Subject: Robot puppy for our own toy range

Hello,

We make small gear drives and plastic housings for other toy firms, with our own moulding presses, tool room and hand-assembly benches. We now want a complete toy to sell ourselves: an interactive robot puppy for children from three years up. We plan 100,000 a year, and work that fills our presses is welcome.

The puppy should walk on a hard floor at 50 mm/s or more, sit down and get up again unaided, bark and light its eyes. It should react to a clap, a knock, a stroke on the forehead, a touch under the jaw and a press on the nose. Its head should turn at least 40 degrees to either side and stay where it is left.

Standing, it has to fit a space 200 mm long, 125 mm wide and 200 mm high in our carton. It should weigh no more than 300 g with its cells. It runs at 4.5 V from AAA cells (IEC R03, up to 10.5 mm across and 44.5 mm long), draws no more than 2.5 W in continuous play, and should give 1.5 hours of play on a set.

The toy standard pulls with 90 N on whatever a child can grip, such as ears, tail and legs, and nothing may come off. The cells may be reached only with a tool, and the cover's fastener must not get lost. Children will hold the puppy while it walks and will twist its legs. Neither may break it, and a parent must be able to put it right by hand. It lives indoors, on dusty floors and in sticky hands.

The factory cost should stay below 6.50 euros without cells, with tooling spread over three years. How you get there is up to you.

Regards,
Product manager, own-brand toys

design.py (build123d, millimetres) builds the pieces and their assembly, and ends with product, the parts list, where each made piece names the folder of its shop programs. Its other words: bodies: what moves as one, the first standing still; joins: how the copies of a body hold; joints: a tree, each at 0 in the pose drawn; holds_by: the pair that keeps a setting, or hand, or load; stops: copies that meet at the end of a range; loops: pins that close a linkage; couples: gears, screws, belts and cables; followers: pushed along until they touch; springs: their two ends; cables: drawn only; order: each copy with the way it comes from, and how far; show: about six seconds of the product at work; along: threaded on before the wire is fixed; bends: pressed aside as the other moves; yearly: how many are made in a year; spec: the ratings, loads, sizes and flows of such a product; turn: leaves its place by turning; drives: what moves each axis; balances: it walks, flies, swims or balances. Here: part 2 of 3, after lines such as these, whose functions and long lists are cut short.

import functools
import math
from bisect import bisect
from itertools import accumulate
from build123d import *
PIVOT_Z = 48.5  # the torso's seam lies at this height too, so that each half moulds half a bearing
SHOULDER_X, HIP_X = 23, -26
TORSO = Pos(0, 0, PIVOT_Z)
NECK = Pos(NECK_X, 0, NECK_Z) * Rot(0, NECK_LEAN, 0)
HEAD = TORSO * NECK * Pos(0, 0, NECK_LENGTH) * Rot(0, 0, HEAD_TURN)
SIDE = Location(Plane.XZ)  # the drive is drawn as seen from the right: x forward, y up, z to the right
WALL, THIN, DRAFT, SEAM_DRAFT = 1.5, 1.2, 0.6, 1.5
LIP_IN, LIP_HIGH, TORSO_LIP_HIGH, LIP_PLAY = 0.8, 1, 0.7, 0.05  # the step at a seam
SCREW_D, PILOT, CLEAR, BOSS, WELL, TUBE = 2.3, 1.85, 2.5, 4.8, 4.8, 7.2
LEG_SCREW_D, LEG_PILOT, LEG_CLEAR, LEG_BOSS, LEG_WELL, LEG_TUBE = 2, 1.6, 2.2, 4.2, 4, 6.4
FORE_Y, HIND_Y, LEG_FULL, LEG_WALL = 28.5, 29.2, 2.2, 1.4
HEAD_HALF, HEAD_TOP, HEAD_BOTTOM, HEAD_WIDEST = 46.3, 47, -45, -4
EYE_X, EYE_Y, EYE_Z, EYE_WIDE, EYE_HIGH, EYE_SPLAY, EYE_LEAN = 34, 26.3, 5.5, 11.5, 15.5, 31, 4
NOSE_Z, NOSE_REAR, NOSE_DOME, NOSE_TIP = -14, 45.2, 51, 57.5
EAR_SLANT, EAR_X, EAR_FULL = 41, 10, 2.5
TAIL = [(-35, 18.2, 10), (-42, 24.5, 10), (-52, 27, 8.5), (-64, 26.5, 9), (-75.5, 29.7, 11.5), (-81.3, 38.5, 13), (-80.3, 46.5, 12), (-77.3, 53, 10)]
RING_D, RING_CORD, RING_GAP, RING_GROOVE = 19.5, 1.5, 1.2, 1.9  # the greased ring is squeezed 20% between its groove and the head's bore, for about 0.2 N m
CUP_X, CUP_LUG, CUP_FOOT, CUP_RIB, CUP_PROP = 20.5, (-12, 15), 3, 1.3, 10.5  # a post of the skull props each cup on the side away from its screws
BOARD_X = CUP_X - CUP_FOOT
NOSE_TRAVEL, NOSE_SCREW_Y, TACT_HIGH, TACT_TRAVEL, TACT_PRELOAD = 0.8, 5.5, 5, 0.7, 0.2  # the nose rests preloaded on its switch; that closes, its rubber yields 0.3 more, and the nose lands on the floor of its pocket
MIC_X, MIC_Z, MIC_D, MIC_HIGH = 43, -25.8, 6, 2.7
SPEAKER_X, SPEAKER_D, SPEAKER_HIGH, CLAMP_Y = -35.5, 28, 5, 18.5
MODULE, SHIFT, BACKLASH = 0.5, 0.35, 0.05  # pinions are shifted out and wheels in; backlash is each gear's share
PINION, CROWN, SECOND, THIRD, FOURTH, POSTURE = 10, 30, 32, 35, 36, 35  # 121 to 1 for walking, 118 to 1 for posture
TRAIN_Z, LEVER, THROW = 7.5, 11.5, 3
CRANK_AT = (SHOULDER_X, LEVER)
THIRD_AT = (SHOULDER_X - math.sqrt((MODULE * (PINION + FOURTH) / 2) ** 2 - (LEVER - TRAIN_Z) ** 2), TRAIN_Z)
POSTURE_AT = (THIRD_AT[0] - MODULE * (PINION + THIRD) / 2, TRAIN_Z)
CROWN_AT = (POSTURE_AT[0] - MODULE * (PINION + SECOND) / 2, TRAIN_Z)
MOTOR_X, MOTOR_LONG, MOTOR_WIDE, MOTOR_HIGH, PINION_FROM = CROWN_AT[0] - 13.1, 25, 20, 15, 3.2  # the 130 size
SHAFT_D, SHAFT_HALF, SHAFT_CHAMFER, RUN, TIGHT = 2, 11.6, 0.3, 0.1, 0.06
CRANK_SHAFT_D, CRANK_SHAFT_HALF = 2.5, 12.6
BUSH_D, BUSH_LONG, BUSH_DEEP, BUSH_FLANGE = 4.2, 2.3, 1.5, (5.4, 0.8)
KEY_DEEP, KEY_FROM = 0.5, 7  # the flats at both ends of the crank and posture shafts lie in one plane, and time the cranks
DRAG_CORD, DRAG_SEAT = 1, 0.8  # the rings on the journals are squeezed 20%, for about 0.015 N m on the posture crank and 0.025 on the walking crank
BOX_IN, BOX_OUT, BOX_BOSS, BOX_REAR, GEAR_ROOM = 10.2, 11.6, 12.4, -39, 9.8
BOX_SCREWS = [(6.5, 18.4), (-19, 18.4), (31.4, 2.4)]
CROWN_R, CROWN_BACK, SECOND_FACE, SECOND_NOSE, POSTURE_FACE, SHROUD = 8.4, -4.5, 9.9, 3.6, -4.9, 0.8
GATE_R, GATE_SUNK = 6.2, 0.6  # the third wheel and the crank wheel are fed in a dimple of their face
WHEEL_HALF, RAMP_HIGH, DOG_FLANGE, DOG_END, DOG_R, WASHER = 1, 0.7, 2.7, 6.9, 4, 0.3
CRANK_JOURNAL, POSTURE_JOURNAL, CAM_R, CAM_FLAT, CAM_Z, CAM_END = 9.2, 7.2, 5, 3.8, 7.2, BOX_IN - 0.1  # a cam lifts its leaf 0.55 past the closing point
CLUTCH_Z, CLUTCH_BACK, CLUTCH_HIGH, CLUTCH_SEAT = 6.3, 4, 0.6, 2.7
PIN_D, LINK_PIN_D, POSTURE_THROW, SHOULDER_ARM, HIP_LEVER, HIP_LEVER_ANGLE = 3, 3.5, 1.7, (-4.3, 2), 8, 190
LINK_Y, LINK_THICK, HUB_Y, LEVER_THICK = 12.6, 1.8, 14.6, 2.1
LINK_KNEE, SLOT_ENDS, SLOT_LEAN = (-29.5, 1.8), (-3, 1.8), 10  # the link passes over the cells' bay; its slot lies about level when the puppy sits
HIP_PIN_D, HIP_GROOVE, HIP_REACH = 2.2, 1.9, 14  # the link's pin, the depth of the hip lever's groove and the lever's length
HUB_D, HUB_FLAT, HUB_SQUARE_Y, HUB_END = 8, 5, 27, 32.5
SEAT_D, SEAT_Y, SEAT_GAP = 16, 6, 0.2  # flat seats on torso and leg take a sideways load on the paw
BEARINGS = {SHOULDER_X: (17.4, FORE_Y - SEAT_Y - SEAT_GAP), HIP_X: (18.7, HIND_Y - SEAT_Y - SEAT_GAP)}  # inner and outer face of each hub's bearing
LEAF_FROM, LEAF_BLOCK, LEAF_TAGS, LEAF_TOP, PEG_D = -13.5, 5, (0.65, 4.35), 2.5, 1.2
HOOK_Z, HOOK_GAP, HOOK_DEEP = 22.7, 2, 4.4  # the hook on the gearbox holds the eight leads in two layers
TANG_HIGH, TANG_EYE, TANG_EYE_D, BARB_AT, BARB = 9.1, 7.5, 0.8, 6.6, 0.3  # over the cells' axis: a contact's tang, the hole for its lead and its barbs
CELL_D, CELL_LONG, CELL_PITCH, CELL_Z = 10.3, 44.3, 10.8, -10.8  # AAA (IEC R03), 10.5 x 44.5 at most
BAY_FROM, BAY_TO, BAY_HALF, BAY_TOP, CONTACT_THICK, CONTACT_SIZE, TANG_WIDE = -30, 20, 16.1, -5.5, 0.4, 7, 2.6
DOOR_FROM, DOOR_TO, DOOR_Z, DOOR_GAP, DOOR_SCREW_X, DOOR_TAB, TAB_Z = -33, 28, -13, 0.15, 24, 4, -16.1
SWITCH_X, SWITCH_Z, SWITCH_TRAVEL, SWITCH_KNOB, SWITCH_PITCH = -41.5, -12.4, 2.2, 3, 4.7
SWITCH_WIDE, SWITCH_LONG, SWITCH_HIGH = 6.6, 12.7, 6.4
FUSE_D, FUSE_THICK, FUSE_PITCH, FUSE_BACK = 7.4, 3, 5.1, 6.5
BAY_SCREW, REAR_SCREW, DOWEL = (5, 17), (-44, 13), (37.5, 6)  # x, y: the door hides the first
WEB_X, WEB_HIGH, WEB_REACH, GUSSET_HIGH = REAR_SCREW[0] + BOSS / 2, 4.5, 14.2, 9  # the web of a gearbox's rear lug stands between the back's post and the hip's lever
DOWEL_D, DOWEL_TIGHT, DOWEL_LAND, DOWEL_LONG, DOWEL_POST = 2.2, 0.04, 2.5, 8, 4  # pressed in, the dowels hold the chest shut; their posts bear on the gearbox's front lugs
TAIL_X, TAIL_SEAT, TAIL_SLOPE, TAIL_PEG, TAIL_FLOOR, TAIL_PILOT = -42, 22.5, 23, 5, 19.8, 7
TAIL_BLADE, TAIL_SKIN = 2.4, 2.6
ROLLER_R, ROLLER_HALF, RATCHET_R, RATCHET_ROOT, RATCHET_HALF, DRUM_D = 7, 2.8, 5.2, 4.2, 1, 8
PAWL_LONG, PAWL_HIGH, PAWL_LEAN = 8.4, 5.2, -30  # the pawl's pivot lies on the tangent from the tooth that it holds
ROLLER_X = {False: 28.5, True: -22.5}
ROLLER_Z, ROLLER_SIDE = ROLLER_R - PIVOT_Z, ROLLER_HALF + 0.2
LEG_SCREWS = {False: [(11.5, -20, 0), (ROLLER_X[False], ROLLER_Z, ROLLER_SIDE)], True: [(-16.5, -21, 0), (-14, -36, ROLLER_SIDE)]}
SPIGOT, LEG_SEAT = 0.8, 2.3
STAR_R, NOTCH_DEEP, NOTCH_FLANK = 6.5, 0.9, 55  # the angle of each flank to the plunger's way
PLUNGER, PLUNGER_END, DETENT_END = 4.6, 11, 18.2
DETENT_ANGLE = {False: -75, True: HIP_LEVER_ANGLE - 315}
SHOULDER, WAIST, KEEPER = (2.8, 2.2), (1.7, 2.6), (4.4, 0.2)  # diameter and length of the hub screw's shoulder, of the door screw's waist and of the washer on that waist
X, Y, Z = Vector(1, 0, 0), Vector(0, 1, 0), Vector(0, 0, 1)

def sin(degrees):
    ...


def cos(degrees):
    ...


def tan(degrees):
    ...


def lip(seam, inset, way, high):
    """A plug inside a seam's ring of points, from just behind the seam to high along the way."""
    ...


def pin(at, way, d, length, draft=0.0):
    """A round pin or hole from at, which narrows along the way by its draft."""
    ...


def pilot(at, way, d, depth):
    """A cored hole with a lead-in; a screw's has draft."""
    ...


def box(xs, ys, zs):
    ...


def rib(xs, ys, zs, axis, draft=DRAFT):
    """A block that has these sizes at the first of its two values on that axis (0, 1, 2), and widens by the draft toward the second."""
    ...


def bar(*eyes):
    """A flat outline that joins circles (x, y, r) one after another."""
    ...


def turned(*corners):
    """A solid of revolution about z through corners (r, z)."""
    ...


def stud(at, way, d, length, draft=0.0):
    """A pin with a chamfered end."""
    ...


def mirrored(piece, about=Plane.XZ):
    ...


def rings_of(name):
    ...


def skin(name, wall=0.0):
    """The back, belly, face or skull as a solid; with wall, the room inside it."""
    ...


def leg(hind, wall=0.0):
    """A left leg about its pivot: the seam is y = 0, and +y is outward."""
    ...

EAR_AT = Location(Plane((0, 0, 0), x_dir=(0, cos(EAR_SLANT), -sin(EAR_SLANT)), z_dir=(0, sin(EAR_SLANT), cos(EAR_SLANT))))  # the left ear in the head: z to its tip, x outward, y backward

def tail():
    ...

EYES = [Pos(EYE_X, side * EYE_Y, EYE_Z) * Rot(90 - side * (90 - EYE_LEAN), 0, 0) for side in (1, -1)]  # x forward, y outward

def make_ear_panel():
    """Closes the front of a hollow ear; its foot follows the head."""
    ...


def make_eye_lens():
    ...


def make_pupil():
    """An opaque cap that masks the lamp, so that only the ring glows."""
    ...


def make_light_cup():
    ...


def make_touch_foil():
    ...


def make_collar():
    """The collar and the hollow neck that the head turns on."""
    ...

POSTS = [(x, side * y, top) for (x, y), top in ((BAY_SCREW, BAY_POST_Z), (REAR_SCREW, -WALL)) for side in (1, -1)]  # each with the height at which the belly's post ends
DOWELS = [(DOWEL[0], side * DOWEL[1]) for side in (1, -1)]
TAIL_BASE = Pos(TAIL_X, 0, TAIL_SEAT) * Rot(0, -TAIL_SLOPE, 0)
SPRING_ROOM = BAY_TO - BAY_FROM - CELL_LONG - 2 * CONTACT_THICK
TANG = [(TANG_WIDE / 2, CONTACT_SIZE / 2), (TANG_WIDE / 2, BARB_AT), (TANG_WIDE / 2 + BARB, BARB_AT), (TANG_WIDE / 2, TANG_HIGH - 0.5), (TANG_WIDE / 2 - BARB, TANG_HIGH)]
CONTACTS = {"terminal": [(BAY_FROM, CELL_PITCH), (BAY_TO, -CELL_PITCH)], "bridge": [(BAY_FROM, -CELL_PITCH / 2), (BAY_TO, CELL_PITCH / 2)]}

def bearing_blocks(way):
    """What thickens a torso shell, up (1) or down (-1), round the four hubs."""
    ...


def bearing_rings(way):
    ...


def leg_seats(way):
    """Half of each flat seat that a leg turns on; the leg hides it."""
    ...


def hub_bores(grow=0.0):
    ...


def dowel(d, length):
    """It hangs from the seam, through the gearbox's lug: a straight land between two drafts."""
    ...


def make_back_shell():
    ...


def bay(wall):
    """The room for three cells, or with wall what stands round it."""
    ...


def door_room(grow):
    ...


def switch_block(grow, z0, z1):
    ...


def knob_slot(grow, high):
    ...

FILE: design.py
def tab_slot():
    return rib((DOOR_FROM - 3, DOOR_FROM), (-DOOR_TAB - 0.2, DOOR_TAB + 0.2), (TAB_Z - 0.1, DOOR_Z + WALL + 1), 2)


@functools.cache
def make_belly_shell():  # the underside
    with BuildPart() as shell:
        add([skin("belly"), *leg_seats(-1)])
        add([lip(rings_of("belly")[0], LIP_IN, Z, TORSO_LIP_HIGH) - [pin((x, -30, 0), Y, HUB_D + 2.8, 60) for x in BEARINGS], *bearing_rings(-1)])
        with BuildPart(mode=Mode.SUBTRACT):
            add(skin("belly", WALL))
            add([door_room(DOOR_GAP + WALL), bay(THIN), switch_block(THIN, SWITCH_Z + 3, -22)], mode=Mode.SUBTRACT)
            add([block & box((-60, 60), (-40, 40), (-40, 0)) for block in bearing_blocks(-1)], mode=Mode.SUBTRACT)
            add([pin(at, -Z, TUBE, 20, -DRAFT) for at in POSTS], mode=Mode.SUBTRACT)
            add([pin((x, y, -WALL), -Z, BOSS - 0.2, 20, -DRAFT) for x, y in DOWELS], mode=Mode.SUBTRACT)
            add([pin((DOOR_SCREW_X - 0.4, 0, -5), -Z, BOSS + 0.8, 8, -DRAFT), *(rib((x - 2, x + 2), (y, 2 * y), (top, -20), 2) for x, y, top in POSTS[:2])], mode=Mode.SUBTRACT)
        add([door_room(DOOR_GAP), bay(0), switch_block(0, SWITCH_Z - THIN, -22), tab_slot()], mode=Mode.SUBTRACT)
        add([rib((BAY_FROM + 8, BAY_TO - 8), (y - 0.5, y + 0.5), (BAY_TOP - 2.4, BAY_TOP + 0.1), 2) for y in (-CELL_PITCH / 2, CELL_PITCH / 2)])
        add([box((x - math.copysign(0.02, x), x - math.copysign(CONTACT_THICK - 0.02, x)), (y - TANG_WIDE / 2 + 0.03, y + TANG_WIDE / 2 - 0.03), (BAY_TOP - 1, BAY_TOP + 2)) for x, y in CONTACTS["terminal"] + CONTACTS["bridge"]], mode=Mode.SUBTRACT)
        add([switch_block(0.05, SWITCH_Z, SWITCH_Z + 4), Pos(SWITCH_X, 0, SWITCH_Z - 2) * knob_slot(0.2, 3)], mode=Mode.SUBTRACT)
        add([pin((x, y, top - WALL), -Z, WELL, 20, -DRAFT) for x, y, top in POSTS] + [pin(at, -Z, CLEAR, 2, -DRAFT) for at in POSTS], mode=Mode.SUBTRACT)
        add([pin((DOOR_SCREW_X, 0, DOOR_Z), Z, KEEPER[0] + 0.2, WAIST[1] - WALL - 0.5), pilot((DOOR_SCREW_X, 0, DOOR_Z + WAIST[1] - WALL - 0.5), Z, PILOT, 6.4)], mode=Mode.SUBTRACT)
        add([part for x, y in DOWELS for part in (Pos(x, y) * dowel(DOWEL_D - DOWEL_TIGHT, DOWEL_LONG + 1), pin((x, y, -WALL), -Z, DOWEL_D + 0.5, 0.4, 45))] + hub_bores(), mode=Mode.SUBTRACT)
    return shell.part


@functools.cache
def make_battery_door():
    with BuildPart() as door:
        add(skin("belly") & box((DOOR_FROM, DOOR_TO), (-30, 30), (DOOR_Z, -24)))
        with BuildPart(mode=Mode.SUBTRACT):
            add(skin("belly", WALL))
            add([box((x - THIN / 2, x + THIN / 2), (-12, 12), (CELL_Z - CELL_D / 2 - 0.15, -22)) for x in (BAY_FROM + 12, BAY_TO - 12)], mode=Mode.SUBTRACT)
            add([pin((DOOR_SCREW_X, 0, DOOR_Z), -Z, TUBE, 8, -DRAFT), box((DOOR_FROM - 1, DOOR_FROM + 1.8), (-DOOR_TAB, DOOR_TAB), (TAB_Z + THIN, -22))], mode=Mode.SUBTRACT)
        add(box((DOOR_FROM - 2, DOOR_FROM), (-DOOR_TAB, DOOR_TAB), (TAB_Z, TAB_Z + THIN)))
        add([pin((DOOR_SCREW_X, 0, DOOR_Z - WALL), -Z, WELL, 6, -DRAFT), pin((DOOR_SCREW_X, 0, DOOR_Z), -Z, CLEAR, 2)], mode=Mode.SUBTRACT)
    return door.part


def contact(wide):
    """A plate across x about the cells' axis, with a barbed tang that is pushed through the roof of the bay."""
    with BuildPart() as plate:
        with BuildSketch():
            RectangleRounded(wide, CONTACT_SIZE, 1.5)
            Polygon(*TANG, *((-x, y) for x, y in TANG[::-1]), align=None)
            with Locations((0, TANG_EYE)):
                Circle(TANG_EYE_D / 2, mode=Mode.SUBTRACT)
        extrude(amount=CONTACT_THICK)
    return plate.part


def make_terminal_contact():
    return contact(CONTACT_SIZE)


def make_bridge_contact():
    return contact(CELL_PITCH + CONTACT_SIZE)


@functools.cache
def make_tail_core():
    """A limber blade that keys the soft tail, on a peg that takes the screw."""
    half = TAIL_PEG / 2
    with BuildPart() as core:
        with BuildSketch(Plane.XZ):
            add(bar(*((x, z, d / 2 - TAIL_SKIN) for x, z, d in TAIL[1:-1])))
            with Locations(*((x, z) for x, z, _ in TAIL[4:-1])):
                Circle(1.2, mode=Mode.SUBTRACT)
        extrude(amount=TAIL_BLADE / 2, both=True)
        add([box((TAIL_X - half, TAIL_X + half), (-half, half), (TAIL_FLOOR, TAIL_FLOOR + 4.6)), pin((TAIL_X, 0, TAIL_FLOOR + 4), Z, TAIL_PEG - 0.8, TAIL_PILOT - 3.1)])
        add(pilot((TAIL_X, 0, TAIL_FLOOR), Z, PILOT, TAIL_PILOT), mode=Mode.SUBTRACT)
    return core.part


@functools.cache
def whole_tail():
    with BuildPart() as whole:
        add(tail())
        add(TAIL_BASE * box((-20, 20), (-20, 20), (0, -20)), mode=Mode.SUBTRACT)
    return whole.part


def make_tail():
    """Soft and seamless: it bends toward a pull, so that its root takes little but tension."""
    with BuildPart() as piece:
        add(whole_tail())
        add([make_tail_core(), pin((TAIL_X, 0, TAIL_FLOOR), Z, PILOT + 1, TAIL_PILOT + 0.3)], mode=Mode.SUBTRACT)
    return piece.part


# ---------------------------------------------------------------- legs: the left ones, about the pivot
def leg_y(hind):
    return HIND_Y if hind else FORE_Y


PAWL = Rot(0, 0, PAWL_LEAN) * Pos(-PAWL_LONG, PAWL_HIGH)  # about the roller


def pawl_at(hind, y):
    return Vector(ROLLER_X[hind] + PAWL.position.X, y, ROLLER_Z + PAWL.position.Y)


def roller_slot(hind, grow, y0, y1):
    x, r = ROLLER_X[hind], ROLLER_R + 0.4 + grow
    with BuildPart() as slot:
        extrude(Plane.XZ.offset(-min(y0, y1)) * bar((x, ROLLER_Z, r), (x, ROLLER_Z - r, r)), amount=abs(y1 - y0), dir=Y)
    return slot.part


def leg_half(hind, side, bosses, seats=()):
    """The outer (1) or inner (-1) shell of a leg with these bosses and seats, and the roller's slot."""
    with BuildPart() as shell:
        add([leg(hind), *seats])
        with BuildPart(mode=Mode.SUBTRACT):  # the room inside
            add(leg(hind, LEG_WALL))
            add([pin(pawl_at(hind, side * (RATCHET_HALF + 0.1)), Y * side, 3.9, 18, -2 * DRAFT), *bosses], mode=Mode.SUBTRACT)
        split(bisect_by=Plane.XZ, keep=Keep.BOTTOM if side > 0 else Keep.TOP)
        add(roller_slot(hind, 0, -ROLLER_SIDE, ROLLER_SIDE), mode=Mode.SUBTRACT)
    return shell.part


def detent_at(hind):
    """x runs from the pivot along the plunger."""
    return SIDE * Rot(0, 0, DETENT_ANGLE[hind])


def detent_housing():
    """A ring in which the star wheel can turn, and a channel with a floor rib for the plunger and its spring."""
    half = PLUNGER / 2 + 0.15
    with BuildPart() as housing:
        add([pin((0, 0, 1), -Z, 2 * (STAR_R + THIN), 18, -DRAFT), rib((0, DETENT_END + THIN), (-half - 1, half + 1), (1, -17), 2)])
        add([pin((0, 0, 2), -Z, 2 * STAR_R + 0.25, 20, DRAFT), rib((0, DETENT_END + 0.05), (-half, half), (2, -18), 2, -DRAFT)], mode=Mode.SUBTRACT)
        add(rib((STAR_R + 0.4, DETENT_END + 0.5), (-0.5, 0.5), (-PLUNGER - 0.2, -16), 2))
    return housing.part


def leg_posts(hind):
    """Each stands in the outer shell and ends in a socket of the inner one: the screws' bosses, and the roller's axle."""
    return sorted({*LEG_SCREWS[hind], (ROLLER_X[hind], ROLLER_Z, ROLLER_SIDE)})


@functools.cache
def outer_leg(hind):
    """All the leg's parts are dropped into this shell."""
    floor, axle = HUB_END + 0.1 - leg_y(hind), (ROLLER_X[hind], ROLLER_SIDE, ROLLER_Z)
    bosses = [detent_at(hind) * detent_housing(), pin((0, floor, 0), Y, LEG_TUBE, 14, -DRAFT), pin(axle, Y, LEG_BOSS + 1.4, 12, -DRAFT)]
    with BuildPart() as shell:
        add(leg_half(hind, 1, bosses + [pin((x, -1, z), Y, LEG_BOSS, 14, -DRAFT) for x, z, _ in LEG_SCREWS[hind] if z != ROLLER_Z]))
        add([stud((x, ROLLER_SIDE * (z == ROLLER_Z), z), -Y, LEG_BOSS - 0.1, ROLLER_SIDE * (z == ROLLER_Z) + meet + SPIGOT, DRAFT) for x, z, meet in leg_posts(hind)])
        add(stud(pawl_at(hind, RATCHET_HALF + 0.1), -Y, 1.9, 4.2, 1.5 * DRAFT))
        add([pin((0, floor + SHOULDER[1] - 0.2, 0), Y, LEG_WELL, 12, -DRAFT), pin((0, floor, 0), Y, SHOULDER[0] + 0.15, SHOULDER[1])], mode=Mode.SUBTRACT)
        add([pilot((x, -meet - SPIGOT, z), Y, LEG_PILOT, meet + (8.2 if hind else 6.4)) for x, z, meet in leg_posts(hind)], mode=Mode.SUBTRACT)
    return shell.part


@functools.cache
def inner_leg(hind):
    cover = rib((STAR_R + 0.6, DETENT_END - 1), (-0.5, 0.5), (-1, 17), 2)  # it keeps plunger and spring in their channel
    tubes = [pin((x, -meet if meet else 1, z), -Y, LEG_TUBE, 18, -DRAFT) for x, z, meet in leg_posts(hind)]
    foot = rib((ROLLER_X[hind] - 2.6, ROLLER_X[hind] + 2.6), (-ROLLER_SIDE, -20), (ROLLER_Z, -PIVOT_Z), 1)  # it ties the axle's socket to the sole
    with BuildPart() as shell:
        add(leg_half(hind, -1, [detent_at(hind) * cover, *tubes, foot], [pin((0, -SEAT_Y, 0), Y, SEAT_D, SEAT_Y - 1, -DRAFT)]))
        add([pilot((0, -SEAT_Y, 0), Y, HUB_D + 0.1, 3), pilot(pawl_at(hind, -RATCHET_HALF - 0.1), -Y, 1.9, 2.5)], mode=Mode.SUBTRACT)
        for x, z, meet in leg_posts(hind):
            add([pilot((x, -meet, z), -Y, LEG_BOSS - 0.1, SPIGOT), pin((x, -meet, z), -Y, LEG_CLEAR, 5.4, DRAFT * ((x, z, meet) not in LEG_SCREWS[hind]))], mode=Mode.SUBTRACT)
        add([pin((x, -meet - LEG_SEAT, z), -Y, LEG_WELL, 16, -DRAFT) for x, z, meet in LEG_SCREWS[hind]], mode=Mode.SUBTRACT)
    return shell.part


def make_left_fore_outer():
    return outer_leg(False)


def make_left_fore_inner():
    return inner_leg(False)


def make_left_hind_outer():
    return outer_leg(True)


def make_left_hind_inner():
    return inner_leg(True)


def make_right_fore_outer():
    return mirrored(outer_leg(False))


def make_right_fore_inner():
    return mirrored(inner_leg(False))


def make_right_hind_outer():
    return mirrored(outer_leg(True))


def make_right_hind_inner():
    return mirrored(inner_leg(True))


def make_star_wheel():
    """It sits on a hub's square and carries the leg. A forced leg clicks in again at this one notch only."""
    with BuildPart() as wheel:
        with BuildSketch(Plane.XY.offset(HUB_SQUARE_Y)):
            Circle(STAR_R)
            with Locations((STAR_R - NOTCH_DEEP, 0)):
                Polygon((0, 0), (1, -tan(NOTCH_FLANK)), (1, tan(NOTCH_FLANK)), align=None, mode=Mode.SUBTRACT)
        extrude(amount=HUB_END - HUB_SQUARE_Y)
        with BuildSketch(Plane.XY.offset(HUB_END)):
            RectangleRounded(HUB_FLAT + 0.1, HUB_FLAT + 0.1, 0.4, rotation=45)
        extrude(amount=HUB_SQUARE_Y - HUB_END, taper=-DRAFT, mode=Mode.SUBTRACT)
    return wheel.part


def make_plunger():
    """It is dropped in with its spring slack; the star wheel goes in last, and presses it 0.6 back by the bevel on its point."""
    tip, half = STAR_R - NOTCH_DEEP + 0.03, PLUNGER / 2
    outline = lambda back, z: Wire.make_polygon([*((tip + back + abs(y) / tan(NOTCH_FLANK), y, z) for y in (half, 0.15, -0.15, -half)), (PLUNGER_END, -half, z), (PLUNGER_END, half, z)])
    with BuildPart() as plunger:
        add(Solid.make_loft([outline(0.9, -half), outline(0, 1 - half), outline(0, half - 1), outline(0.9, half)], True))
        with Locations((PLUNGER_END - 2.2, 0)):
            Hole(1)
    return plunger.part


def make_paw_roller():
    """Its ratchet lets it roll forward only; a tyre sits on each side."""
    with BuildPart() as roller:
        with BuildSketch(Plane.XY.offset(-RATCHET_HALF)):
            Polygon(*[(r * cos(30 * k + a), r * sin(30 * k + a)) for k in range(12) for r, a in ((RATCHET_ROOT, 5), (RATCHET_R, 26), (RATCHET_R, 30), (RATCHET_ROOT, 30))], align=None)
        extrude(amount=2 * RATCHET_HALF)
        Cylinder(DRUM_D / 2, 2 * ROLLER_HALF)
        chamfer(roller.edges().group_by(Axis.Z)[0] + roller.edges().group_by(Axis.Z)[-1], 0.3)
        Hole(LEG_BOSS / 2 + RUN / 2)
    return roller.part


def make_tyre():
    with BuildPart() as tyre:
        Cylinder(ROLLER_R, ROLLER_HALF - RATCHET_HALF - 0.2, align=(Align.CENTER, Align.CENTER, Align.MIN))
        fillet(tyre.edges().filter_by(GeomType.CIRCLE), 0.4)
        Hole(DRUM_D / 2 - 0.15)
    return tyre.part


def make_pawl():
    """It trails on the ratchet by its weight, and takes a tooth's push end on."""
    x, y = PAWL_LONG - 0.15, RATCHET_ROOT + 0.1 - PAWL_HIGH  # its tip
    with BuildPart() as pawl:
        with BuildSketch(Plane.XY.offset(0.15 - RATCHET_HALF)):
            add(bar((0, 0, 1.9), (x - 2.6, y + 1.8, 1.2)))
            Polygon((x - 2.6, y + 0.65), (x - 0.4, y), (x, y), (x, y + 1.8), (x - 2.4, y + 2.95), align=None)
            Circle(1, mode=Mode.SUBTRACT)
        extrude(amount=2 * RATCHET_HALF - 0.3)
    return pawl.part


# ---------------------------------------------------------------- drive, drawn in SIDE with each piece about its own axis
@functools.cache
def teeth(count, turn=0.0):
    """The outline of an involute spur gear with a tooth at that angle."""
    shift, pitch = SHIFT if count == PINION else -SHIFT, MODULE * count / 2
    base, root, tip = pitch * cos(20), pitch + MODULE * (shift - 1.25), pitch + MODULE * (shift + (0.8 if count == PINION else 1))
    involute = lambda r: (lambda a: math.tan(a) - a)(math.acos(min(base / r, 1)))
    half = lambda r: math.degrees((MODULE * (math.pi / 2 + 2 * shift * tan(20)) - BACKLASH) / (2 * pitch) + involute(pitch) - involute(r))
    flank = [root, (max(base, root) + tip) / 2, tip]
    with BuildSketch() as outline:
        with BuildLine():
            for k in range(count):
                at = lambda r, side, k=k: (r * cos(turn + 360 * k / count + side * half(r)), r * sin(turn + 360 * k / count + side * half(r)))
                ThreePointArc(*(at(r, -1) for r in flank))
                Line(at(tip, -1), at(tip, 1))
                ThreePointArc(*(at(r, 1) for r in flank))
                Line(at(root, 1), at(root, -1, k + 1))
        make_face()
    return outline.sketch


def gear(count, z0, z1, turn=0.0):
    return Solid.extrude(teeth(count, turn).face().translate((0, 0, z0)), (0, 0, z1 - z0))


def ring_of_teeth(count, inner, outer, corners):
    """Teeth on a face z = 0 between two radii; corners(r) gives a tooth's section there as (angle, height)."""
    section = lambda r: Wire.make_polygon([(r, r * tan(a), z) for a, z in corners(r)])
    tooth = Solid.make_loft([section(inner), section(outer)], True)
    return [tooth.rotate(Axis.Z, 360 * k / count) for k in range(count)]


def ramps():
    """Six teeth that drive clockwise and slip the other way."""
    return [t.rotate(Axis.Z, 25.4) for t in ring_of_teeth(6, 1.9, 3.5, lambda r: [(-25, -0.1), (25, -0.1), (25, 0), (-19, RAMP_HIGH), (-25, RAMP_HIGH)])]


def clutch_teeth():
    return ring_of_teeth(12, 3.1, 4.4, lambda r: [(-10, -0.1), (10, -0.1), (10, 0), (4.8, CLUTCH_HIGH - 0.03), (-4.8, CLUTCH_HIGH - 0.03), (-10, 0)])


def flipped(solids, z):
    return [s.rotate(Axis.X, 180).translate((0, 0, z)) for s in solids]


def meshed(at, count, turn, other_at, other_count):
    """The angle at which a gear meshes with one that stands at that turn."""
    way = math.degrees(math.atan2(other_at[1] - at[1], other_at[0] - at[0]))
    return (way + 180 - (180 - count * (way - turn)) / other_count) % (360 / other_count)


THIRD_TURN = meshed(CRANK_AT, FOURTH, 0, THIRD_AT, PINION)
POSTURE_TEETH_TURN = meshed(THIRD_AT, PINION, THIRD_TURN, POSTURE_AT, POSTURE)
SECOND_TURN = meshed(THIRD_AT, THIRD, THIRD_TURN, POSTURE_AT, PINION)
CROWN_TURN = meshed(POSTURE_AT, SECOND, SECOND_TURN, CROWN_AT, PINION)
PINION_TURN = 90 - CROWN / PINION * CROWN_TURN


def make_motor_pinion():
    """The shroud behind its teeth takes the gate."""
    with BuildPart() as pinion:
        add([gear(PINION, 0, 3.8), pin((0, 0, 0), -Z, 6.6, SHROUD)])
        add(pilot((0, 0, -SHROUD), Z, SHAFT_D - TIGHT, 5), mode=Mode.SUBTRACT)
    return pinion.part


def make_crown_wheel():
    pitch, floor, top = MODULE * CROWN / 2, -3.25, -2.2

    def corners(r):
        """At each radius the tooth is the rack of the pinion's circle that rolls there."""
        rolls = r * PINION / CROWN
        angle = math.acos(pitch * cos(20) / r)
        gap = rolls * ((math.pi / 2 + 2 * SHIFT * tan(20)) / PINION + tan(20) - math.radians(20) - math.tan(angle) + angle)
        half = lambda z: math.degrees((math.pi * r / CROWN - gap - BACKLASH / 2 - (z + rolls) * math.tan(angle)) / r)
        return [(-half(floor), floor - 0.1), (half(floor), floor - 0.1), (half(floor), floor), (half(top), top), (-half(top), top), (-half(floor), floor)]

    with BuildPart() as wheel:
        add(turned((0, CROWN_BACK), (CROWN_R, CROWN_BACK), (CROWN_R, floor), (3.2, floor), (3.1, 7.7), (0, 7.7)))
        add([*ring_of_teeth(CROWN, 7.3, CROWN_R - 0.1, corners), gear(PINION, 7.7, BOX_IN - 0.2)])
        add(pilot((0, 0, CROWN_BACK), Z, SHAFT_D - TIGHT, 15), mode=Mode.SUBTRACT)
    return wheel.part


def make_second_wheel():
    with BuildPart() as wheel:
        add([gear(SECOND, 7.9, SECOND_FACE), gear(PINION, -1.6, 1.5), turned((0, 1.5), (3.1, 1.5), (4.1, 3.5), (4.2, 7.9), (0, 7.9))])
        add(pin((0, 0, -1.6), -Z, SECOND_NOSE, -POSTURE_FACE - 1.7, DRAFT))  # its nose bears on the posture wheel
        add([turned((0, 4.6), (2.66, 4.6), (2.7, 8.95), (4.8, 8.95), (4.85, 10), (0, 10)), pin((0, 0, POSTURE_FACE), Z, SHAFT_D + RUN, 10)], mode=Mode.SUBTRACT)
    return wheel.part


def make_third_wheel():
    """Its two rings of ramps take the one dog or the other, by the way the motor turns."""
    with BuildPart() as wheel:
        add([gear(THIRD, -WHEEL_HALF, WHEEL_HALF), *(t.translate((0, 0, WHEEL_HALF)) for t in ramps()), *flipped(ramps(), -WHEEL_HALF)])
        add([pilot((0, 0, -WHEEL_HALF), Z, SHAFT_D - TIGHT, 3), pin((GATE_R, 0, WHEEL_HALF), -Z, 2.4, GATE_SUNK, 10)], mode=Mode.SUBTRACT)
    return wheel.part


def make_dog_pinion():
    face = -WHEEL_HALF - RAMP_HIGH - 0.02
    with BuildPart() as dog:
        add([gear(PINION, -DOG_END, -DOG_FLANGE), pin((0, 0, -DOG_FLANGE), Z, 2 * DOG_R, DOG_FLANGE + face), *(t.translate((0, 0, face)) for t in ramps())])
        Hole(SHAFT_D / 2 + RUN / 2)
    return dog.part


def make_crank_wheel():
    """Loose on the crank; the clutch spring presses its teeth into the right crank's, and they slip when the linkage jams."""
    with BuildPart() as wheel:
        add([gear(FOURTH, CLUTCH_BACK, CLUTCH_Z), pin((0, 0, CLUTCH_SEAT), Z, 7.4, CLUTCH_BACK - CLUTCH_SEAT), *(t.translate((0, 0, CLUTCH_Z)) for t in clutch_teeth())])
        add([pin((0, 0, 3.7), Z, 5.1, 4), pin((0, 0, 0), Z, CRANK_SHAFT_D + RUN, 4), pin((GATE_R, 0, CLUTCH_BACK), Z, 2.4, GATE_SUNK, 10)], mode=Mode.SUBTRACT)
    return wheel.part


def key_flat(d, z0, z1):
    """What the flat takes from a shaft of that diameter."""
    return box((-d, d), (KEY_DEEP - d / 2, -d), (z0, z1))


def keyed_bore(d, z0, end):
    """A tight bore from z0 for a shaft that ends there; the key in it has a lead-in."""
    flat, start = KEY_DEEP - d / 2, max(z0, KEY_FROM + 0.2)
    with BuildPart() as bore:
        add(pilot((0, 0, z0), Z, d - TIGHT, end - z0))
        with BuildSketch(Plane.YZ):
            Polygon((-d, start), (flat - 0.3, start), (flat, start + 0.4), (flat, end), (-d, end), align=None)
        extrude(amount=d, both=True, mode=Mode.SUBTRACT)
    return bore.part


def journal(d, end, throw, pin_d, pin_end):
    """It goes out through the gearbox's wall from inside, and carries a crank pin on its end."""
    return [turned((0, CAM_END), (d / 2, CAM_END), (d / 2, end - 0.3), (d / 2 - 0.3, end), (0, end)), stud((0, throw, end - 0.4), Z, pin_d, pin_end - end + 0.4)]


def walk_journal():
    return journal(CRANK_JOURNAL, HUB_Y - 0.2, THROW, PIN_D, HUB_Y + LEVER_THICK + 0.1)


def posture_journal():
    return journal(POSTURE_JOURNAL, BOX_BOSS, -POSTURE_THROW, LINK_PIN_D, HUB_Y + 0.1)


def cam(z0):
    """Its flat lets a leaf switch open, and its end is the shoulder that bears on the gearbox's wall."""
    return pin((0, 0, z0), Z, 2 * CAM_R, CAM_END - z0) - box((-CAM_R, CAM_R), (CAM_FLAT, CAM_R), (0, BOX_IN))


def make_right_crank():
    """Its flange keeps a drag ring in the gearbox's wall."""
    face = CLUTCH_Z + CLUTCH_HIGH
    with BuildPart() as piece:
        add([*walk_journal(), pin((0, 0, CAM_END), -Z, CRANK_JOURNAL + 2.6, 1), pin((0, 0, face), Z, CRANK_JOURNAL, CAM_END - face)])
        add([stud((0, 0, face), -Z, 5, face - 4.4), *(t.rotate(Axis.Z, 15) for t in flipped(clutch_teeth(), face))])
        add(keyed_bore(CRANK_SHAFT_D, 4.4, CRANK_SHAFT_HALF), mode=Mode.SUBTRACT)
    return piece.part


def make_left_crank():
    """Its pin stands in line with the right crank's: both fore legs swing together, so the puppy does not roll."""
    with BuildPart() as piece:
        add([cam(CAM_Z), *walk_journal()])
        add(keyed_bore(CRANK_SHAFT_D, CAM_Z, CRANK_SHAFT_HALF), mode=Mode.SUBTRACT)
        mirror(about=Plane.XY, mode=Mode.REPLACE)
    return piece.part


def make_posture_wheel():
    """Gear, switch cam and the left posture pin in one."""
    with BuildPart() as wheel:
        add([gear(POSTURE, -POSTURE_FACE, DOG_END, POSTURE_TEETH_TURN), cam(DOG_END), *posture_journal()])
        add(keyed_bore(SHAFT_D, -POSTURE_FACE, SHAFT_HALF), mode=Mode.SUBTRACT)
        mirror(about=Plane.XY, mode=Mode.REPLACE)
    return wheel.part


def make_posture_crank():
    with BuildPart() as piece:
        add([stud((0, 0, CAM_END - 1), -Z, 5.2, 4.3), pin((0, 0, CAM_END), -Z, 9, 1), *posture_journal()])
        add(keyed_bore(SHAFT_D, 4.8, SHAFT_HALF), mode=Mode.SUBTRACT)
    return piece.part


def rod(d, z0, z1, chamfer_by=0.2):
    return turned((0, z0), (d / 2 - chamfer_by, z0), (d / 2, z0 + chamfer_by), (d / 2, z1 - chamfer_by), (d / 2 - chamfer_by, z1), (0, z1))


def make_gear_shaft():
    return rod(SHAFT_D, -SHAFT_HALF, SHAFT_HALF, SHAFT_CHAMFER)


def keyed_shaft(d, end):
    with BuildPart() as shaft:
        add(rod(d, -end, end, SHAFT_CHAMFER))
        add([key_flat(d, side * KEY_FROM, side * end) for side in (1, -1)], mode=Mode.SUBTRACT)
    return shaft.part


def make_posture_shaft():
    return keyed_shaft(SHAFT_D, SHAFT_HALF)


def make_crank_shaft():
    return keyed_shaft(CRANK_SHAFT_D, CRANK_SHAFT_HALF)


# outside diameter, wire, active coils, free and fitted length
SPRINGS = {"dog": (3.2, 0.2, 4, 4.4, BOX_IN - DOG_END - WASHER), "clutch": (3.9, 0.6, 8, 12.2, CAM_Z + CLUTCH_SEAT), "cell": (5.5, 0.45, 4, 8.5, SPRING_ROOM),
           "leg": (PLUNGER, 0.8, 3, 7.8, DETENT_END - PLUNGER_END)}


def coil(name):
    outer, wire, _, _, fitted = SPRINGS[name]
    with BuildPart() as spring:
        with BuildSketch():
            Circle(outer / 2)
            Circle(outer / 2 - wire, mode=Mode.SUBTRACT)
        extrude(amount=fitted)
    return spring.part


def make_dog_spring():
    return coil("dog")


def make_clutch_spring():
    return coil("clutch")


def make_cell_spring():
    return coil("cell")


def make_leg_spring():
    return coil("leg")


def make_shaft_bush():
    """A cup that is pressed into the gearbox's wall. Its lead-in finds the shaft as the box is closed, and its floor takes the thrust."""
    with BuildPart() as bush:
        add([stud((0, 0, 0), Z, BUSH_D, BUSH_LONG), pin((0, 0, 0), Z, *BUSH_FLANGE)])
        add(pilot((0, 0, 0), Z, SHAFT_D + RUN, BUSH_DEEP), mode=Mode.SUBTRACT)
    return bush.part


def gear_room(wall):
    """The outline round the gears and the motor, that much outside their room."""
    with BuildSketch() as outline:
        add([bar(*((*at, GEAR_ROOM + wall) for at in chain)) for chain in ((CROWN_AT, THIRD_AT, CRANK_AT), (POSTURE_AT, CRANK_AT))])
        with Locations((BOX_REAR if wall else MOTOR_X + THIN, TRAIN_Z)):
            Rectangle(CROWN_AT[0] - (BOX_REAR if wall else MOTOR_X + THIN), MOTOR_HIGH + 0.3 + 2 * wall, align=(Align.MIN, Align.CENTER))
        if wall:
            with Locations(*BOX_SCREWS):
                Circle(BOSS / 2 + 0.1)
            add([bar((*BOX_SCREWS[1], BOSS / 2 + 0.15), (CROWN_AT[0] - 7, TRAIN_Z + 4, 6)), bar((*BOX_SCREWS[2], BOSS / 2 + 0.15), (CRANK_AT[0] + 2, CRANK_AT[1] - 4.5, 6.5))])
    return outline.sketch


def motor_room(grow):
    return rib((WEB_X - 0.2, MOTOR_X + grow), (TRAIN_Z - MOTOR_HIGH / 2 - 0.02 - grow, TRAIN_Z + MOTOR_HIGH / 2 + 0.02 + grow), (MOTOR_WIDE / 2 + 0.05 + grow, -1), 2)

def gearbox_half():
    """The right half, before its screw holes; the torso's posts clamp its two lugs."""
    (front_x, front_y), (rear_x, rear_y) = DOWEL, REAR_SCREW
    with BuildPart() as half:
        extrude(gear_room(THIN), amount=BOX_OUT, taper=DRAFT)
        add([pin((*at, BOX_OUT), Z, d + 2 * THIN, BOX_BOSS - BOX_OUT) for at, d in ((CROWN_AT, BUSH_FLANGE[0]), (THIRD_AT, BUSH_FLANGE[0]), (POSTURE_AT, POSTURE_JOURNAL + 2 * DRAG_SEAT), (CRANK_AT, CRANK_JOURNAL + 2 * DRAG_SEAT))])
        add([rib((BOX_SCREWS[2][0], front_x + 2.8), (-WALL - 0.06, 0.06), (0, front_y + 2.6), 2, -DRAFT), rib((MOTOR_X - MOTOR_LONG - 1.4, BOX_REAR + 1), (-WALL - 0.1, -0.02), (0, 9), 2, -DRAFT)])
        add([rib((rear_x - 2.8, rear_x + 2.8), (-WALL - 0.05, 0.05), (8, rear_y + 2.2), 2, -DRAFT), rib((MOTOR_X - MOTOR_LONG - 1.3, MOTOR_X - MOTOR_LONG - 0.05), (-1, 2.3), (0, 6), 2, -DRAFT)])
        add([rib((BOX_SCREWS[2][0], front_x - 2.2), (-1, 2), (0, front_y + 2.4), 2, -DRAFT), rib((rear_x, BOX_REAR + 2), (-WALL - 0.02, -0.1), (8.5, BOX_OUT - 0.2), 2, -DRAFT)])  # braces for the lugs
        add(rib((WEB_X, WEB_X + WALL), (-WALL - 0.05, WEB_HIGH), (0, WEB_REACH), 2, -DRAFT))  # this web and the gusset tie the rear lug to the side wall, for the link's thrust when a hind leg is forced
        with BuildSketch():
            Polygon((WEB_X + 0.5, -1), (BOX_REAR + 1, -1), (BOX_REAR + 1, GUSSET_HIGH), (WEB_X + 0.5, WEB_HIGH - 0.5), align=None)
        extrude(amount=BOX_OUT, taper=DRAFT)
        with BuildPart(mode=Mode.SUBTRACT):
            extrude(gear_room(0), amount=BOX_IN, taper=DRAFT)
            add([pin((*at, 0), Z, BOSS - 0.2, BOX_IN, -DRAFT) for at in BOX_SCREWS], mode=Mode.SUBTRACT)
        add([motor_room(0), pin((MOTOR_X - 1, TRAIN_Z, 0), X, 6.1, 3)], mode=Mode.SUBTRACT)
        add([rib((x - CLEAR / 2, x + CLEAR / 2), (-2, 0.5), (y - CLEAR / 2, y + 4), 2) for x, y in (DOWEL, REAR_SCREW)], mode=Mode.SUBTRACT)
        add([pin((*at, BOX_IN), Z, *size) for at in (CROWN_AT, THIRD_AT) for size in ((BUSH_D - TIGHT, BUSH_LONG), (BUSH_FLANGE[0] + 0.1, BUSH_FLANGE[1]))], mode=Mode.SUBTRACT)
        add([pin((*CRANK_AT, 0), Z, CRANK_JOURNAL + 0.15, 13), pin((*POSTURE_AT, 0), Z, POSTURE_JOURNAL + 0.15, 13)], mode=Mode.SUBTRACT)
    return half.part


LEAVES = [Pos(*at, -BOX_IN) for at in (CRANK_AT, POSTURE_AT)]
LEAF_PEGS = [(LEAF_FROM + x, CAM_FLAT + 0.6) for x in (1.2, LEAF_BLOCK - 1.2)]  # two pegs set each switch square to its cam


def wire_notches(grow=0.0):
    """The switches' leads leave straight up through them, along the wall and behind the wheels."""
    return [leaf * rib((LEAF_FROM - 0.2 - grow, LEAF_FROM + LEAF_BLOCK + 0.2 + grow), (CAM_FLAT + 2.6, 13), (0.4 - grow, 11), 2) for leaf in LEAVES]


def hook_slot(grow=0.0):
    return rib((SHOULDER_X - 1.3 - grow, SHOULDER_X + 1.3 + grow), (HOOK_Z - grow, HOOK_Z + HOOK_GAP + grow), (-HOOK_DEEP - grow, 0.5), 2)


def drag_seat(at, d, side):
    return pilot((*at, side * BOX_IN), Z * side, d + 2 * DRAG_SEAT, DRAG_CORD + 0.2)


@functools.cache
def make_right_gearbox_half():
    with BuildPart() as half:
        add(gearbox_half())
        add([pin((*at, 0), Z, CLEAR + 0.15, BOX_OUT, DRAFT) for at in BOX_SCREWS] + [pin((*at, 0), Z, 3.5, 1) for at in BOX_SCREWS], mode=Mode.SUBTRACT)
        add(drag_seat(CRANK_AT, CRANK_JOURNAL, 1), mode=Mode.SUBTRACT)
    return half.part


@functools.cache
def make_left_gearbox_half():
    with BuildPart() as half:
        add(mirrored(gearbox_half(), Plane.XY))
        add([stud((*at, 0), Z, 3.4, 0.9) for at in BOX_SCREWS] + [leaf * stud((*peg, 0), Z, PEG_D, 2.6) for leaf in LEAVES for peg in LEAF_PEGS])
        add(rib((SHOULDER_X - 1.2, SHOULDER_X + 1.2), (HOOK_Z - 0.8, HOOK_Z + HOOK_GAP + THIN), (-HOOK_DEEP - THIN, 0), 2))
        add([pilot((*at, 0.9), -Z, PILOT, 9) for at in BOX_SCREWS] + [*wire_notches(), hook_slot(), drag_seat(POSTURE_AT, POSTURE_JOURNAL, -1)], mode=Mode.SUBTRACT)
    return half.part


HIP_PIN = (HIP_X + HIP_LEVER * cos(HIP_LEVER_ANGLE), HIP_LEVER * sin(HIP_LEVER_ANGLE))
POSTURE_PIN = (POSTURE_AT[0], POSTURE_AT[1] - POSTURE_THROW)
SHOULDER_PIN = (SHOULDER_X + SHOULDER_ARM[0], SHOULDER_ARM[1])


@functools.cache
def make_side_link():
    """The right one, about its eye on the shoulder hub. It rocks on the posture pin, so the hip swings against its shoulder; when that pin goes up, the hip turns 60 degrees back and the puppy sits."""
    tail, knee, (px, py) = ((x - SHOULDER_PIN[0], y - SHOULDER_PIN[1]) for x, y in (HIP_PIN, LINK_KNEE, POSTURE_PIN))
    bore = (LINK_PIN_D + RUN) / 2
    with BuildPart() as link:
        with BuildSketch(Plane.XY.offset(LINK_Y)):
            add(bar((*tail, 1.7), (*knee, 2.6), (px, py, 6.7), (0, 0, 4.2)))
            add(bar(*((px + end * cos(SLOT_LEAN), py + end * sin(SLOT_LEAN), bore) for end in SLOT_ENDS)), mode=Mode.SUBTRACT)
            Circle(bore, mode=Mode.SUBTRACT)
        extrude(amount=LINK_THICK)
        add(stud((*tail, LINK_Y + LINK_THICK), Z, HIP_PIN_D, HIP_GROOVE))
        add(stud((*knee, LINK_Y), -Z, 3, LINK_Y - BOX_OUT - 0.2))  # it slides on the gearbox's wall, and keeps the pin in its groove
    return link.part


def make_left_side_link():
    return mirrored(make_side_link(), Plane.XY)


def hub(x, lever, thick, notch, reliefs, pins=()):
    """A leg's hub with its lever, its journal and its square, a corner of which points to the detent's notch."""
    inner = BEARINGS[x][0] - 0.15
    with BuildPart() as piece:
        add(turned((0, HUB_Y), (5, HUB_Y), (4.96, inner - 0.3), (4.7, inner), (HUB_D / 2, inner), (HUB_D / 2 - 0.09, HUB_SQUARE_Y - 0.3), (HUB_D / 2 - 0.39, HUB_SQUARE_Y), (0, HUB_SQUARE_Y)))
        extrude(Plane.XY.offset(HUB_Y) * lever, amount=thick, dir=Z)
        add(reliefs, mode=Mode.SUBTRACT)
        with BuildSketch(Plane.XY.offset(HUB_END)):
            RectangleRounded(HUB_FLAT, HUB_FLAT, 0.5, rotation=notch + 45)
        extrude(amount=HUB_SQUARE_Y - HUB_END, taper=-DRAFT)
        chamfer(piece.edges().group_by(Axis.Z)[-1], 0.3)
        add(list(pins))
        add([pin((0, 0, HUB_Y), Z, 3.2, 9.5, DRAFT), pilot((0, 0, HUB_END), -Z, LEG_PILOT, 7.2)], mode=Mode.SUBTRACT)
    return piece.part


@functools.cache
def make_right_shoulder_hub():
    """Lever and flange stand above its axis only, so that it slides along the belly's half bearing on to its two pins."""
    relief = box((-9, 9), (0.1, -9), (HUB_Y, HUB_Y + 4)) - pin((0, 0, HUB_Y), Z, HUB_D, 4)
    step = box((-9, 9), (LEVER + THROW + 1, 20), (HUB_Y + WALL, HUB_Y + 4))  # the lever's tip passes the rim of the neck's opening
    with BuildSketch() as lever:
        add([bar((0, 0, 4.6), (0, LEVER - 1.5, 6), (0, LEVER + THROW, 3)), bar((0, 0, 4.6), (*SHOULDER_ARM, 2.5))])
        add(bar((0, LEVER - THROW - 0.2, PIN_D / 2 + 0.05), (0, LEVER + THROW + 0.2, PIN_D / 2 + 0.05)), mode=Mode.SUBTRACT)
    return hub(SHOULDER_X, lever.sketch, LEVER_THICK, DETENT_ANGLE[False], [relief, step], [stud((*SHOULDER_ARM, HUB_Y), -Z, LINK_PIN_D, HUB_Y - LINK_Y)])


def make_left_shoulder_hub():
    return mirrored(make_right_shoulder_hub(), Plane.XY)


def make_hip_hub():
    """The link's pin runs in a radial groove, and so pushes square to the lever in every pose. The lever's waist clears the corner of the cells' bay."""
    waist, half = HIP_LEVER - 1, (HIP_PIN_D + RUN) / 2
    with BuildSketch() as lever:
        add(bar((0, 0, 4), (waist, 0, 2.45), (HIP_REACH - 3, 0, 3.3), (HIP_REACH, 0, 3.3)))
        Circle(HIP_REACH, mode=Mode.INTERSECT)
    with BuildPart() as groove:
        extrude(Plane.XY.offset(HUB_Y) * bar((waist, 0, half), (HIP_REACH, 0, half)), amount=HIP_GROOVE, dir=Z)
    return hub(HIP_X, lever.sketch, HIP_GROOVE + THIN, DETENT_ANGLE[True] - HIP_LEVER_ANGLE, [groove.part])


# ---------------------------------------------------------------- bought parts
def make_screw(d, length, plain=None):
    """A pan-head tapping screw; plain is the diameter and length of a shoulder or waist under its head."""
    head, high = round(1.9 * d, 1), 0.83 * d
    neck = [(d / 2, -plain[1]), (plain[0] / 2, -plain[1]), (plain[0] / 2, 0)] if plain else [(d / 2, 0)]
    with BuildPart() as screw:
        add(turned((0, -length), (0.1 * d, -length), (d / 2, 0.8 * d - length), *neck, (head / 2, 0), (head / 2, 0.48 * d), (0.64 * d, high), (0, high)))
        with BuildSketch(Plane.XY.offset(high)):
            Rectangle(d, 0.22 * d)
            Rectangle(0.22 * d, d)
        extrude(amount=-0.4 * d, mode=Mode.SUBTRACT)
    return screw.part


def make_motor_can():
    with BuildPart() as can:
        with BuildSketch():
            Circle(MOTOR_WIDE / 2)
            Rectangle(MOTOR_WIDE, MOTOR_HIGH, mode=Mode.INTERSECT)
        extrude(amount=-MOTOR_LONG)
        add([pin((0, 0, 0), Z, 6, 1.6), pin((0, 0, -MOTOR_LONG), -Z, 10, 2), *(box((x - 0.2, x + 0.2), (-1, 1), (-MOTOR_LONG, -MOTOR_LONG - 2)) for x in (-7, 7))])
        add(pin((0, 0, 2), -Z, SHAFT_D + 0.06, 26), mode=Mode.SUBTRACT)
    return can.part


def make_motor_shaft():
    return rod(SHAFT_D, -23.9, 9.5)


def make_leaf_switch():
    top = CAM_FLAT + LEAF_TOP
    with BuildPart() as switch:
        add([box((LEAF_FROM, LEAF_FROM + LEAF_BLOCK), (CAM_FLAT - 1.2, top), (0, 2.8)), box((LEAF_FROM + LEAF_BLOCK, 3.5), (CAM_FLAT + 1.6, CAM_FLAT + 1.8), (0.4, 2.4))])
        add([box((2.5, 3.5), (CAM_FLAT + 1.1, CAM_FLAT + 1.6), (0.4, 2.4)), *(box((LEAF_FROM + x - 0.15, LEAF_FROM + x + 0.15), (top, top + 1.4), (0.8, 2)) for x in LEAF_TAGS)])
        add([pin((*peg, 0), Z, PEG_D + 0.04, 2.8) for peg in LEAF_PEGS], mode=Mode.SUBTRACT)
    return switch.part


def make_switch_leaf():
    return box((LEAF_FROM + LEAF_BLOCK, 3.5), (CAM_FLAT + 0.03, CAM_FLAT + 0.18), (0.4, 2.4))


def make_power_switch():
    with BuildPart() as switch:
        add(box((-SWITCH_WIDE / 2, SWITCH_WIDE / 2), (-SWITCH_LONG / 2, SWITCH_LONG / 2), (0, SWITCH_HIGH)))
        add([box((-0.6, 0.6), (y - 0.3, y + 0.3), (SWITCH_HIGH, SWITCH_HIGH + 3.5)) for y in (-SWITCH_PITCH, 0, SWITCH_PITCH)])
        add([box((-2.55, 2.55), (-3.5 - SWITCH_TRAVEL / 2, 3.5 + SWITCH_TRAVEL / 2), (0.4, 4)), knob_slot(0.1, 1)], mode=Mode.SUBTRACT)
    return switch.part


def make_power_slider():
    half = SWITCH_KNOB / 2
    with BuildPart() as slider:
        add([box((-2.5, 2.5), (-3.5, 3.5), (0.43, 3.97)), box((-half, half), (-half, half), (-4, 0.5))])
    return slider.part


def make_fuse():
    """A disc with two legs; the one on the origin passes through the plus terminal's tang."""
    with BuildPart() as fuse:
        add(pin((-FUSE_BACK, -FUSE_PITCH / 2, -FUSE_THICK / 2), Z, FUSE_D, FUSE_THICK))
        fillet(fuse.edges().filter_by(GeomType.CIRCLE), 0.8)
        add([pin((CONTACT_THICK + 0.3, y, 0), -X, 0.6, FUSE_BACK) for y in (0, -FUSE_PITCH)])
    return fuse.part


def make_nose_switch():
    with BuildPart() as switch:
        add(box((-4, 4), (-4, 4), (0, 3.2)))
        add(pin((0, 0, 0.6), Z, 3.1, 3), mode=Mode.SUBTRACT)
    return switch.part


def make_nose_plunger():
    return pin((0, 0, 0.6 + TACT_TRAVEL), Z, 3, TACT_HIGH - 0.6 - TACT_TRAVEL)


def make_speaker():
    return turned((0, 0), (SPEAKER_D / 2, 0), (SPEAKER_D / 2, 2), (SPEAKER_D / 2 - 3, 2.6), (7, 3), (7, SPEAKER_HIGH), (0, SPEAKER_HIGH))


def make_microphone():
    return rod(MIC_D, 0, MIC_HIGH)


def make_led():
    with BuildPart() as lamp:
        add([pin((0, 0, 0), Z, 3.8, 1), pin((0, 0, 1), Z, 3, 2.66), box((-1.5, 1.5), (-0.25, 0.25), (-4, 0))])
        with Locations((0, 0, 3.66)):
            Sphere(1.5)
    return lamp.part


def make_cell():
    return turned((0, 0), (4.75, 0), (CELL_D / 2, 0.5), (CELL_D / 2, 42.6), (4.75, 43.1), (1.85, 43.1), (1.85, CELL_LONG), (0, CELL_LONG))


def o_ring(d, cord):
    with BuildPart() as ring:
        Torus(d / 2 + cord / 2, cord / 2)
    return ring.part


def make_friction_ring():
    return o_ring(RING_D, RING_CORD)


def make_drag_ring():
    """It holds the posture crank at its dead centre while the puppy walks, and eases the sitting down."""
    return o_ring(POSTURE_JOURNAL - 0.2, DRAG_CORD)


def make_brake_ring():
    """It keeps the puppy's weight from running the walking crank ahead of its one-way dog."""
    return o_ring(CRANK_JOURNAL - 0.2, DRAG_CORD)


def make_keeper_ring():
    """Its three steel teeth spring over the door screw's thread and close on the waist, so that the screw stays in the door."""
    with BuildPart() as ring:
        with BuildSketch():
            Circle(KEEPER[0] / 2)
            Circle(WAIST[0] / 2 + 0.02, mode=Mode.SUBTRACT)
            with PolarLocations(WAIST[0] / 2, 3):
                Rectangle(1.4, 0.4, mode=Mode.SUBTRACT)
        extrude(amount=KEEPER[1])
    return ring.part


def make_thrust_washer():
    return turned((1.1, 0), (2.5, 0), (2.5, WASHER), (1.1, WASHER))


# ---------------------------------------------------------------- places
def along(at, way, x_dir=None):
    """A place whose z points that way."""
    return Location(Plane(Vector(at), x_dir=x_dir, z_dir=Vector(way)))


def point(place, *at):
    return [round(v, 3) for v in (place * Pos(*at)).position]


def heading(place, way):
    return [round(v, 5) for v in (place * Pos(way)).position - place.position]


DRIVE = TORSO * SIDE
FLIP = Rot(180, 0, 0)
MOTOR = DRIVE * along((MOTOR_X, TRAIN_Z, 0), X, -Z)
CORNERS = [(False, -1), (False, 1), (True, -1), (True, 1)]  # hind?, side
LEGS = [TORSO * Pos(HIP_X if hind else SHOULDER_X, side * leg_y(hind), 0) for hind, side in CORNERS]
ROLLERS = [place * Pos(ROLLER_X[hind], 0, ROLLER_Z) * SIDE for place, (hind, _) in zip(LEGS, CORNERS)]
DETENTS = [place * Pos(0, side * (PLUNGER / 2 + 0.1), 0) * detent_at(hind) for place, (hind, side) in zip(LEGS, CORNERS)]
LEFT_EAR, RIGHT_EAR = HEAD * EAR_AT, HEAD * Rot(EAR_SLANT, 0, 0) * Rot(0, 0, 90)
MINUS_ENDS = [(BAY_FROM + CONTACT_THICK, 0, 1), (BAY_TO - CONTACT_THICK, CELL_PITCH, -1), (BAY_TO - CONTACT_THICK, -CELL_PITCH, -1)]
PLATES = {kind: [TORSO * along((x, y, CELL_Z), X if x < 0 else -X, Y if x < 0 else -Y) for x, y in places] for kind, places in CONTACTS.items()}
NOSE_SWITCH = HEAD * along((BOARD_X, 0, NOSE_Z), X, Y)
LAMPS = [HEAD * eye * along((CUP_X - EYE_X - 2.3, 0, 0), X, Z) for eye in EYES]
SPEAKER = HEAD * along((SPEAKER_X, 0, HEAD_WIDEST), X, Y)
MIC = HEAD * along((MIC_X - 1 - MIC_HIGH, 0, MIC_Z), X)

if __name__ == "__main__":
    screw_6, screw_8, screw_10, screw_16 = (make_screw(SCREW_D, length) for length in (6, 8, 10, 16))
    leg_screw, hub_screw = make_screw(LEG_SCREW_D, 6), make_screw(LEG_SCREW_D, 8, SHOULDER)
    bush, star, plunger, leg_spring = make_shaft_bush(), make_star_wheel(), make_plunger(), make_leg_spring()
    panel, lens, pupil, cup, led, foil = make_ear_panel(), make_eye_lens(), make_pupil(), make_light_cup(), make_led(), make_touch_foil()
    dog, washer, dog_spring, shaft, hip_hub = make_dog_pinion(), make_thrust_washer(), make_dog_spring(), make_gear_shaft(), make_hip_hub()
    leaf_switch, leaf, cell, cell_spring = make_leaf_switch(), make_switch_leaf(), make_cell(), make_cell_spring()
    terminal, bridge, roller, tyre, pawl = make_terminal_contact(), make_bridge_contact(), make_paw_roller(), make_tyre(), make_pawl()
    assembly = Compound(children=[
        TORSO * make_belly_shell(),  # Belly shell-1
        TORSO * make_back_shell(),  # Back shell-1
        TORSO * make_battery_door(),  # Battery door-1
        TORSO * NECK * make_collar(),  # Collar-1
        TORSO * make_tail_core(),  # Tail core-1
        TORSO * make_tail(),  # Tail-1
        *[place * terminal for place in PLATES["terminal"]],  # Terminal contact
        *[place * bridge for place in PLATES["bridge"]],  # Bridge contact
        *[TORSO * along((x, y, CELL_Z), X * way) * cell_spring for x, y, way in MINUS_ENDS],  # Cell spring
        *[TORSO * along((x + way * SPRING_ROOM, y, CELL_Z), X * way) * cell for x, y, way in MINUS_ENDS],  # Cell
        TORSO * Pos(SWITCH_X, 0, SWITCH_Z) * make_power_switch(),  # Power switch-1
        TORSO * Pos(SWITCH_X, -SWITCH_TRAVEL / 2, SWITCH_Z) * make_power_slider(),  # Power slider-1
        TORSO * Pos(BAY_FROM, CELL_PITCH, CELL_Z + TANG_EYE) * make_fuse(),  # Fuse-1
        DRIVE * make_left_gearbox_half(),  # Left gearbox half-1
        DRIVE * make_right_gearbox_half(),  # Right gearbox half-1
        *[DRIVE * Pos(*at) * end * Pos(0, 0, BOX_IN) * bush for end in (FLIP, Pos()) for at in (CROWN_AT, THIRD_AT)],  # Shaft bush
        DRIVE * Pos(*POSTURE_AT, -BOX_IN - DRAG_CORD / 2 - 0.1) * make_drag_ring(),  # Drag ring-1
        DRIVE * Pos(*CRANK_AT, BOX_IN + DRAG_CORD / 2 + 0.1) * make_brake_ring(),  # Brake ring-1
        MOTOR * make_motor_can(),  # Motor can-1
        MOTOR * make_motor_shaft(),  # Motor shaft-1
        MOTOR * Pos(0, 0, PINION_FROM) * Rot(0, 0, PINION_TURN) * make_motor_pinion(),  # Motor pinion-1
        DRIVE * Pos(*CROWN_AT) * Rot(0, 0, CROWN_TURN) * make_crown_wheel(),  # Crown wheel-1
        DRIVE * Pos(*POSTURE_AT) * Rot(0, 0, SECOND_TURN) * make_second_wheel(),  # Second wheel-1
        DRIVE * Pos(*THIRD_AT) * Rot(0, 0, THIRD_TURN) * make_third_wheel(),  # Third wheel-1
        *[DRIVE * Pos(*THIRD_AT) * Rot(0, 0, THIRD_TURN) * end * dog for end in (FLIP, Pos())],  # Dog pinion
        *[DRIVE * Pos(*THIRD_AT, z) * washer for z in (DOG_END, -DOG_END - WASHER)],  # Thrust washer
        *[DRIVE * Pos(*THIRD_AT, z) * dog_spring for z in (DOG_END + WASHER, -BOX_IN)],  # Dog spring
        *[DRIVE * Pos(*at) * shaft for at in (CROWN_AT, THIRD_AT)],  # Gear shaft
        DRIVE * Pos(*POSTURE_AT) * make_posture_shaft(),  # Posture shaft-1
        DRIVE * Pos(*POSTURE_AT) * make_posture_wheel(),  # Posture wheel-1
        DRIVE * Pos(*POSTURE_AT) * make_posture_crank(),  # Posture crank-1
        DRIVE * Pos(*CRANK_AT) * make_crank_shaft(),  # Crank shaft-1
        DRIVE * Pos(*CRANK_AT) * make_crank_wheel(),  # Crank wheel-1
        DRIVE * Pos(*CRANK_AT, -CAM_Z) * make_clutch_spring(),  # Clutch spring-1
        DRIVE * Pos(*CRANK_AT) * make_right_crank(),  # Right crank-1
        DRIVE * Pos(*CRANK_AT) * make_left_crank(),  # Left crank-1
        *[DRIVE * place * leaf_switch for place in LEAVES],  # Leaf switch
        *[DRIVE * place * leaf for place in LEAVES],  # Switch leaf
        DRIVE * Pos(*SHOULDER_PIN) * make_side_link(),  # Side link-1
        DRIVE * Pos(*SHOULDER_PIN) * make_left_side_link(),  # Left side link-1
        DRIVE * Pos(SHOULDER_X, 0) * make_right_shoulder_hub(),  # Right shoulder hub-1
        DRIVE * Pos(SHOULDER_X, 0) * make_left_shoulder_hub(),  # Left shoulder hub-1
        *[DRIVE * Pos(HIP_X, 0) * Rot(0, 0, HIP_LEVER_ANGLE) * end * hip_hub for end in (Pos(), FLIP)],  # Hip hub
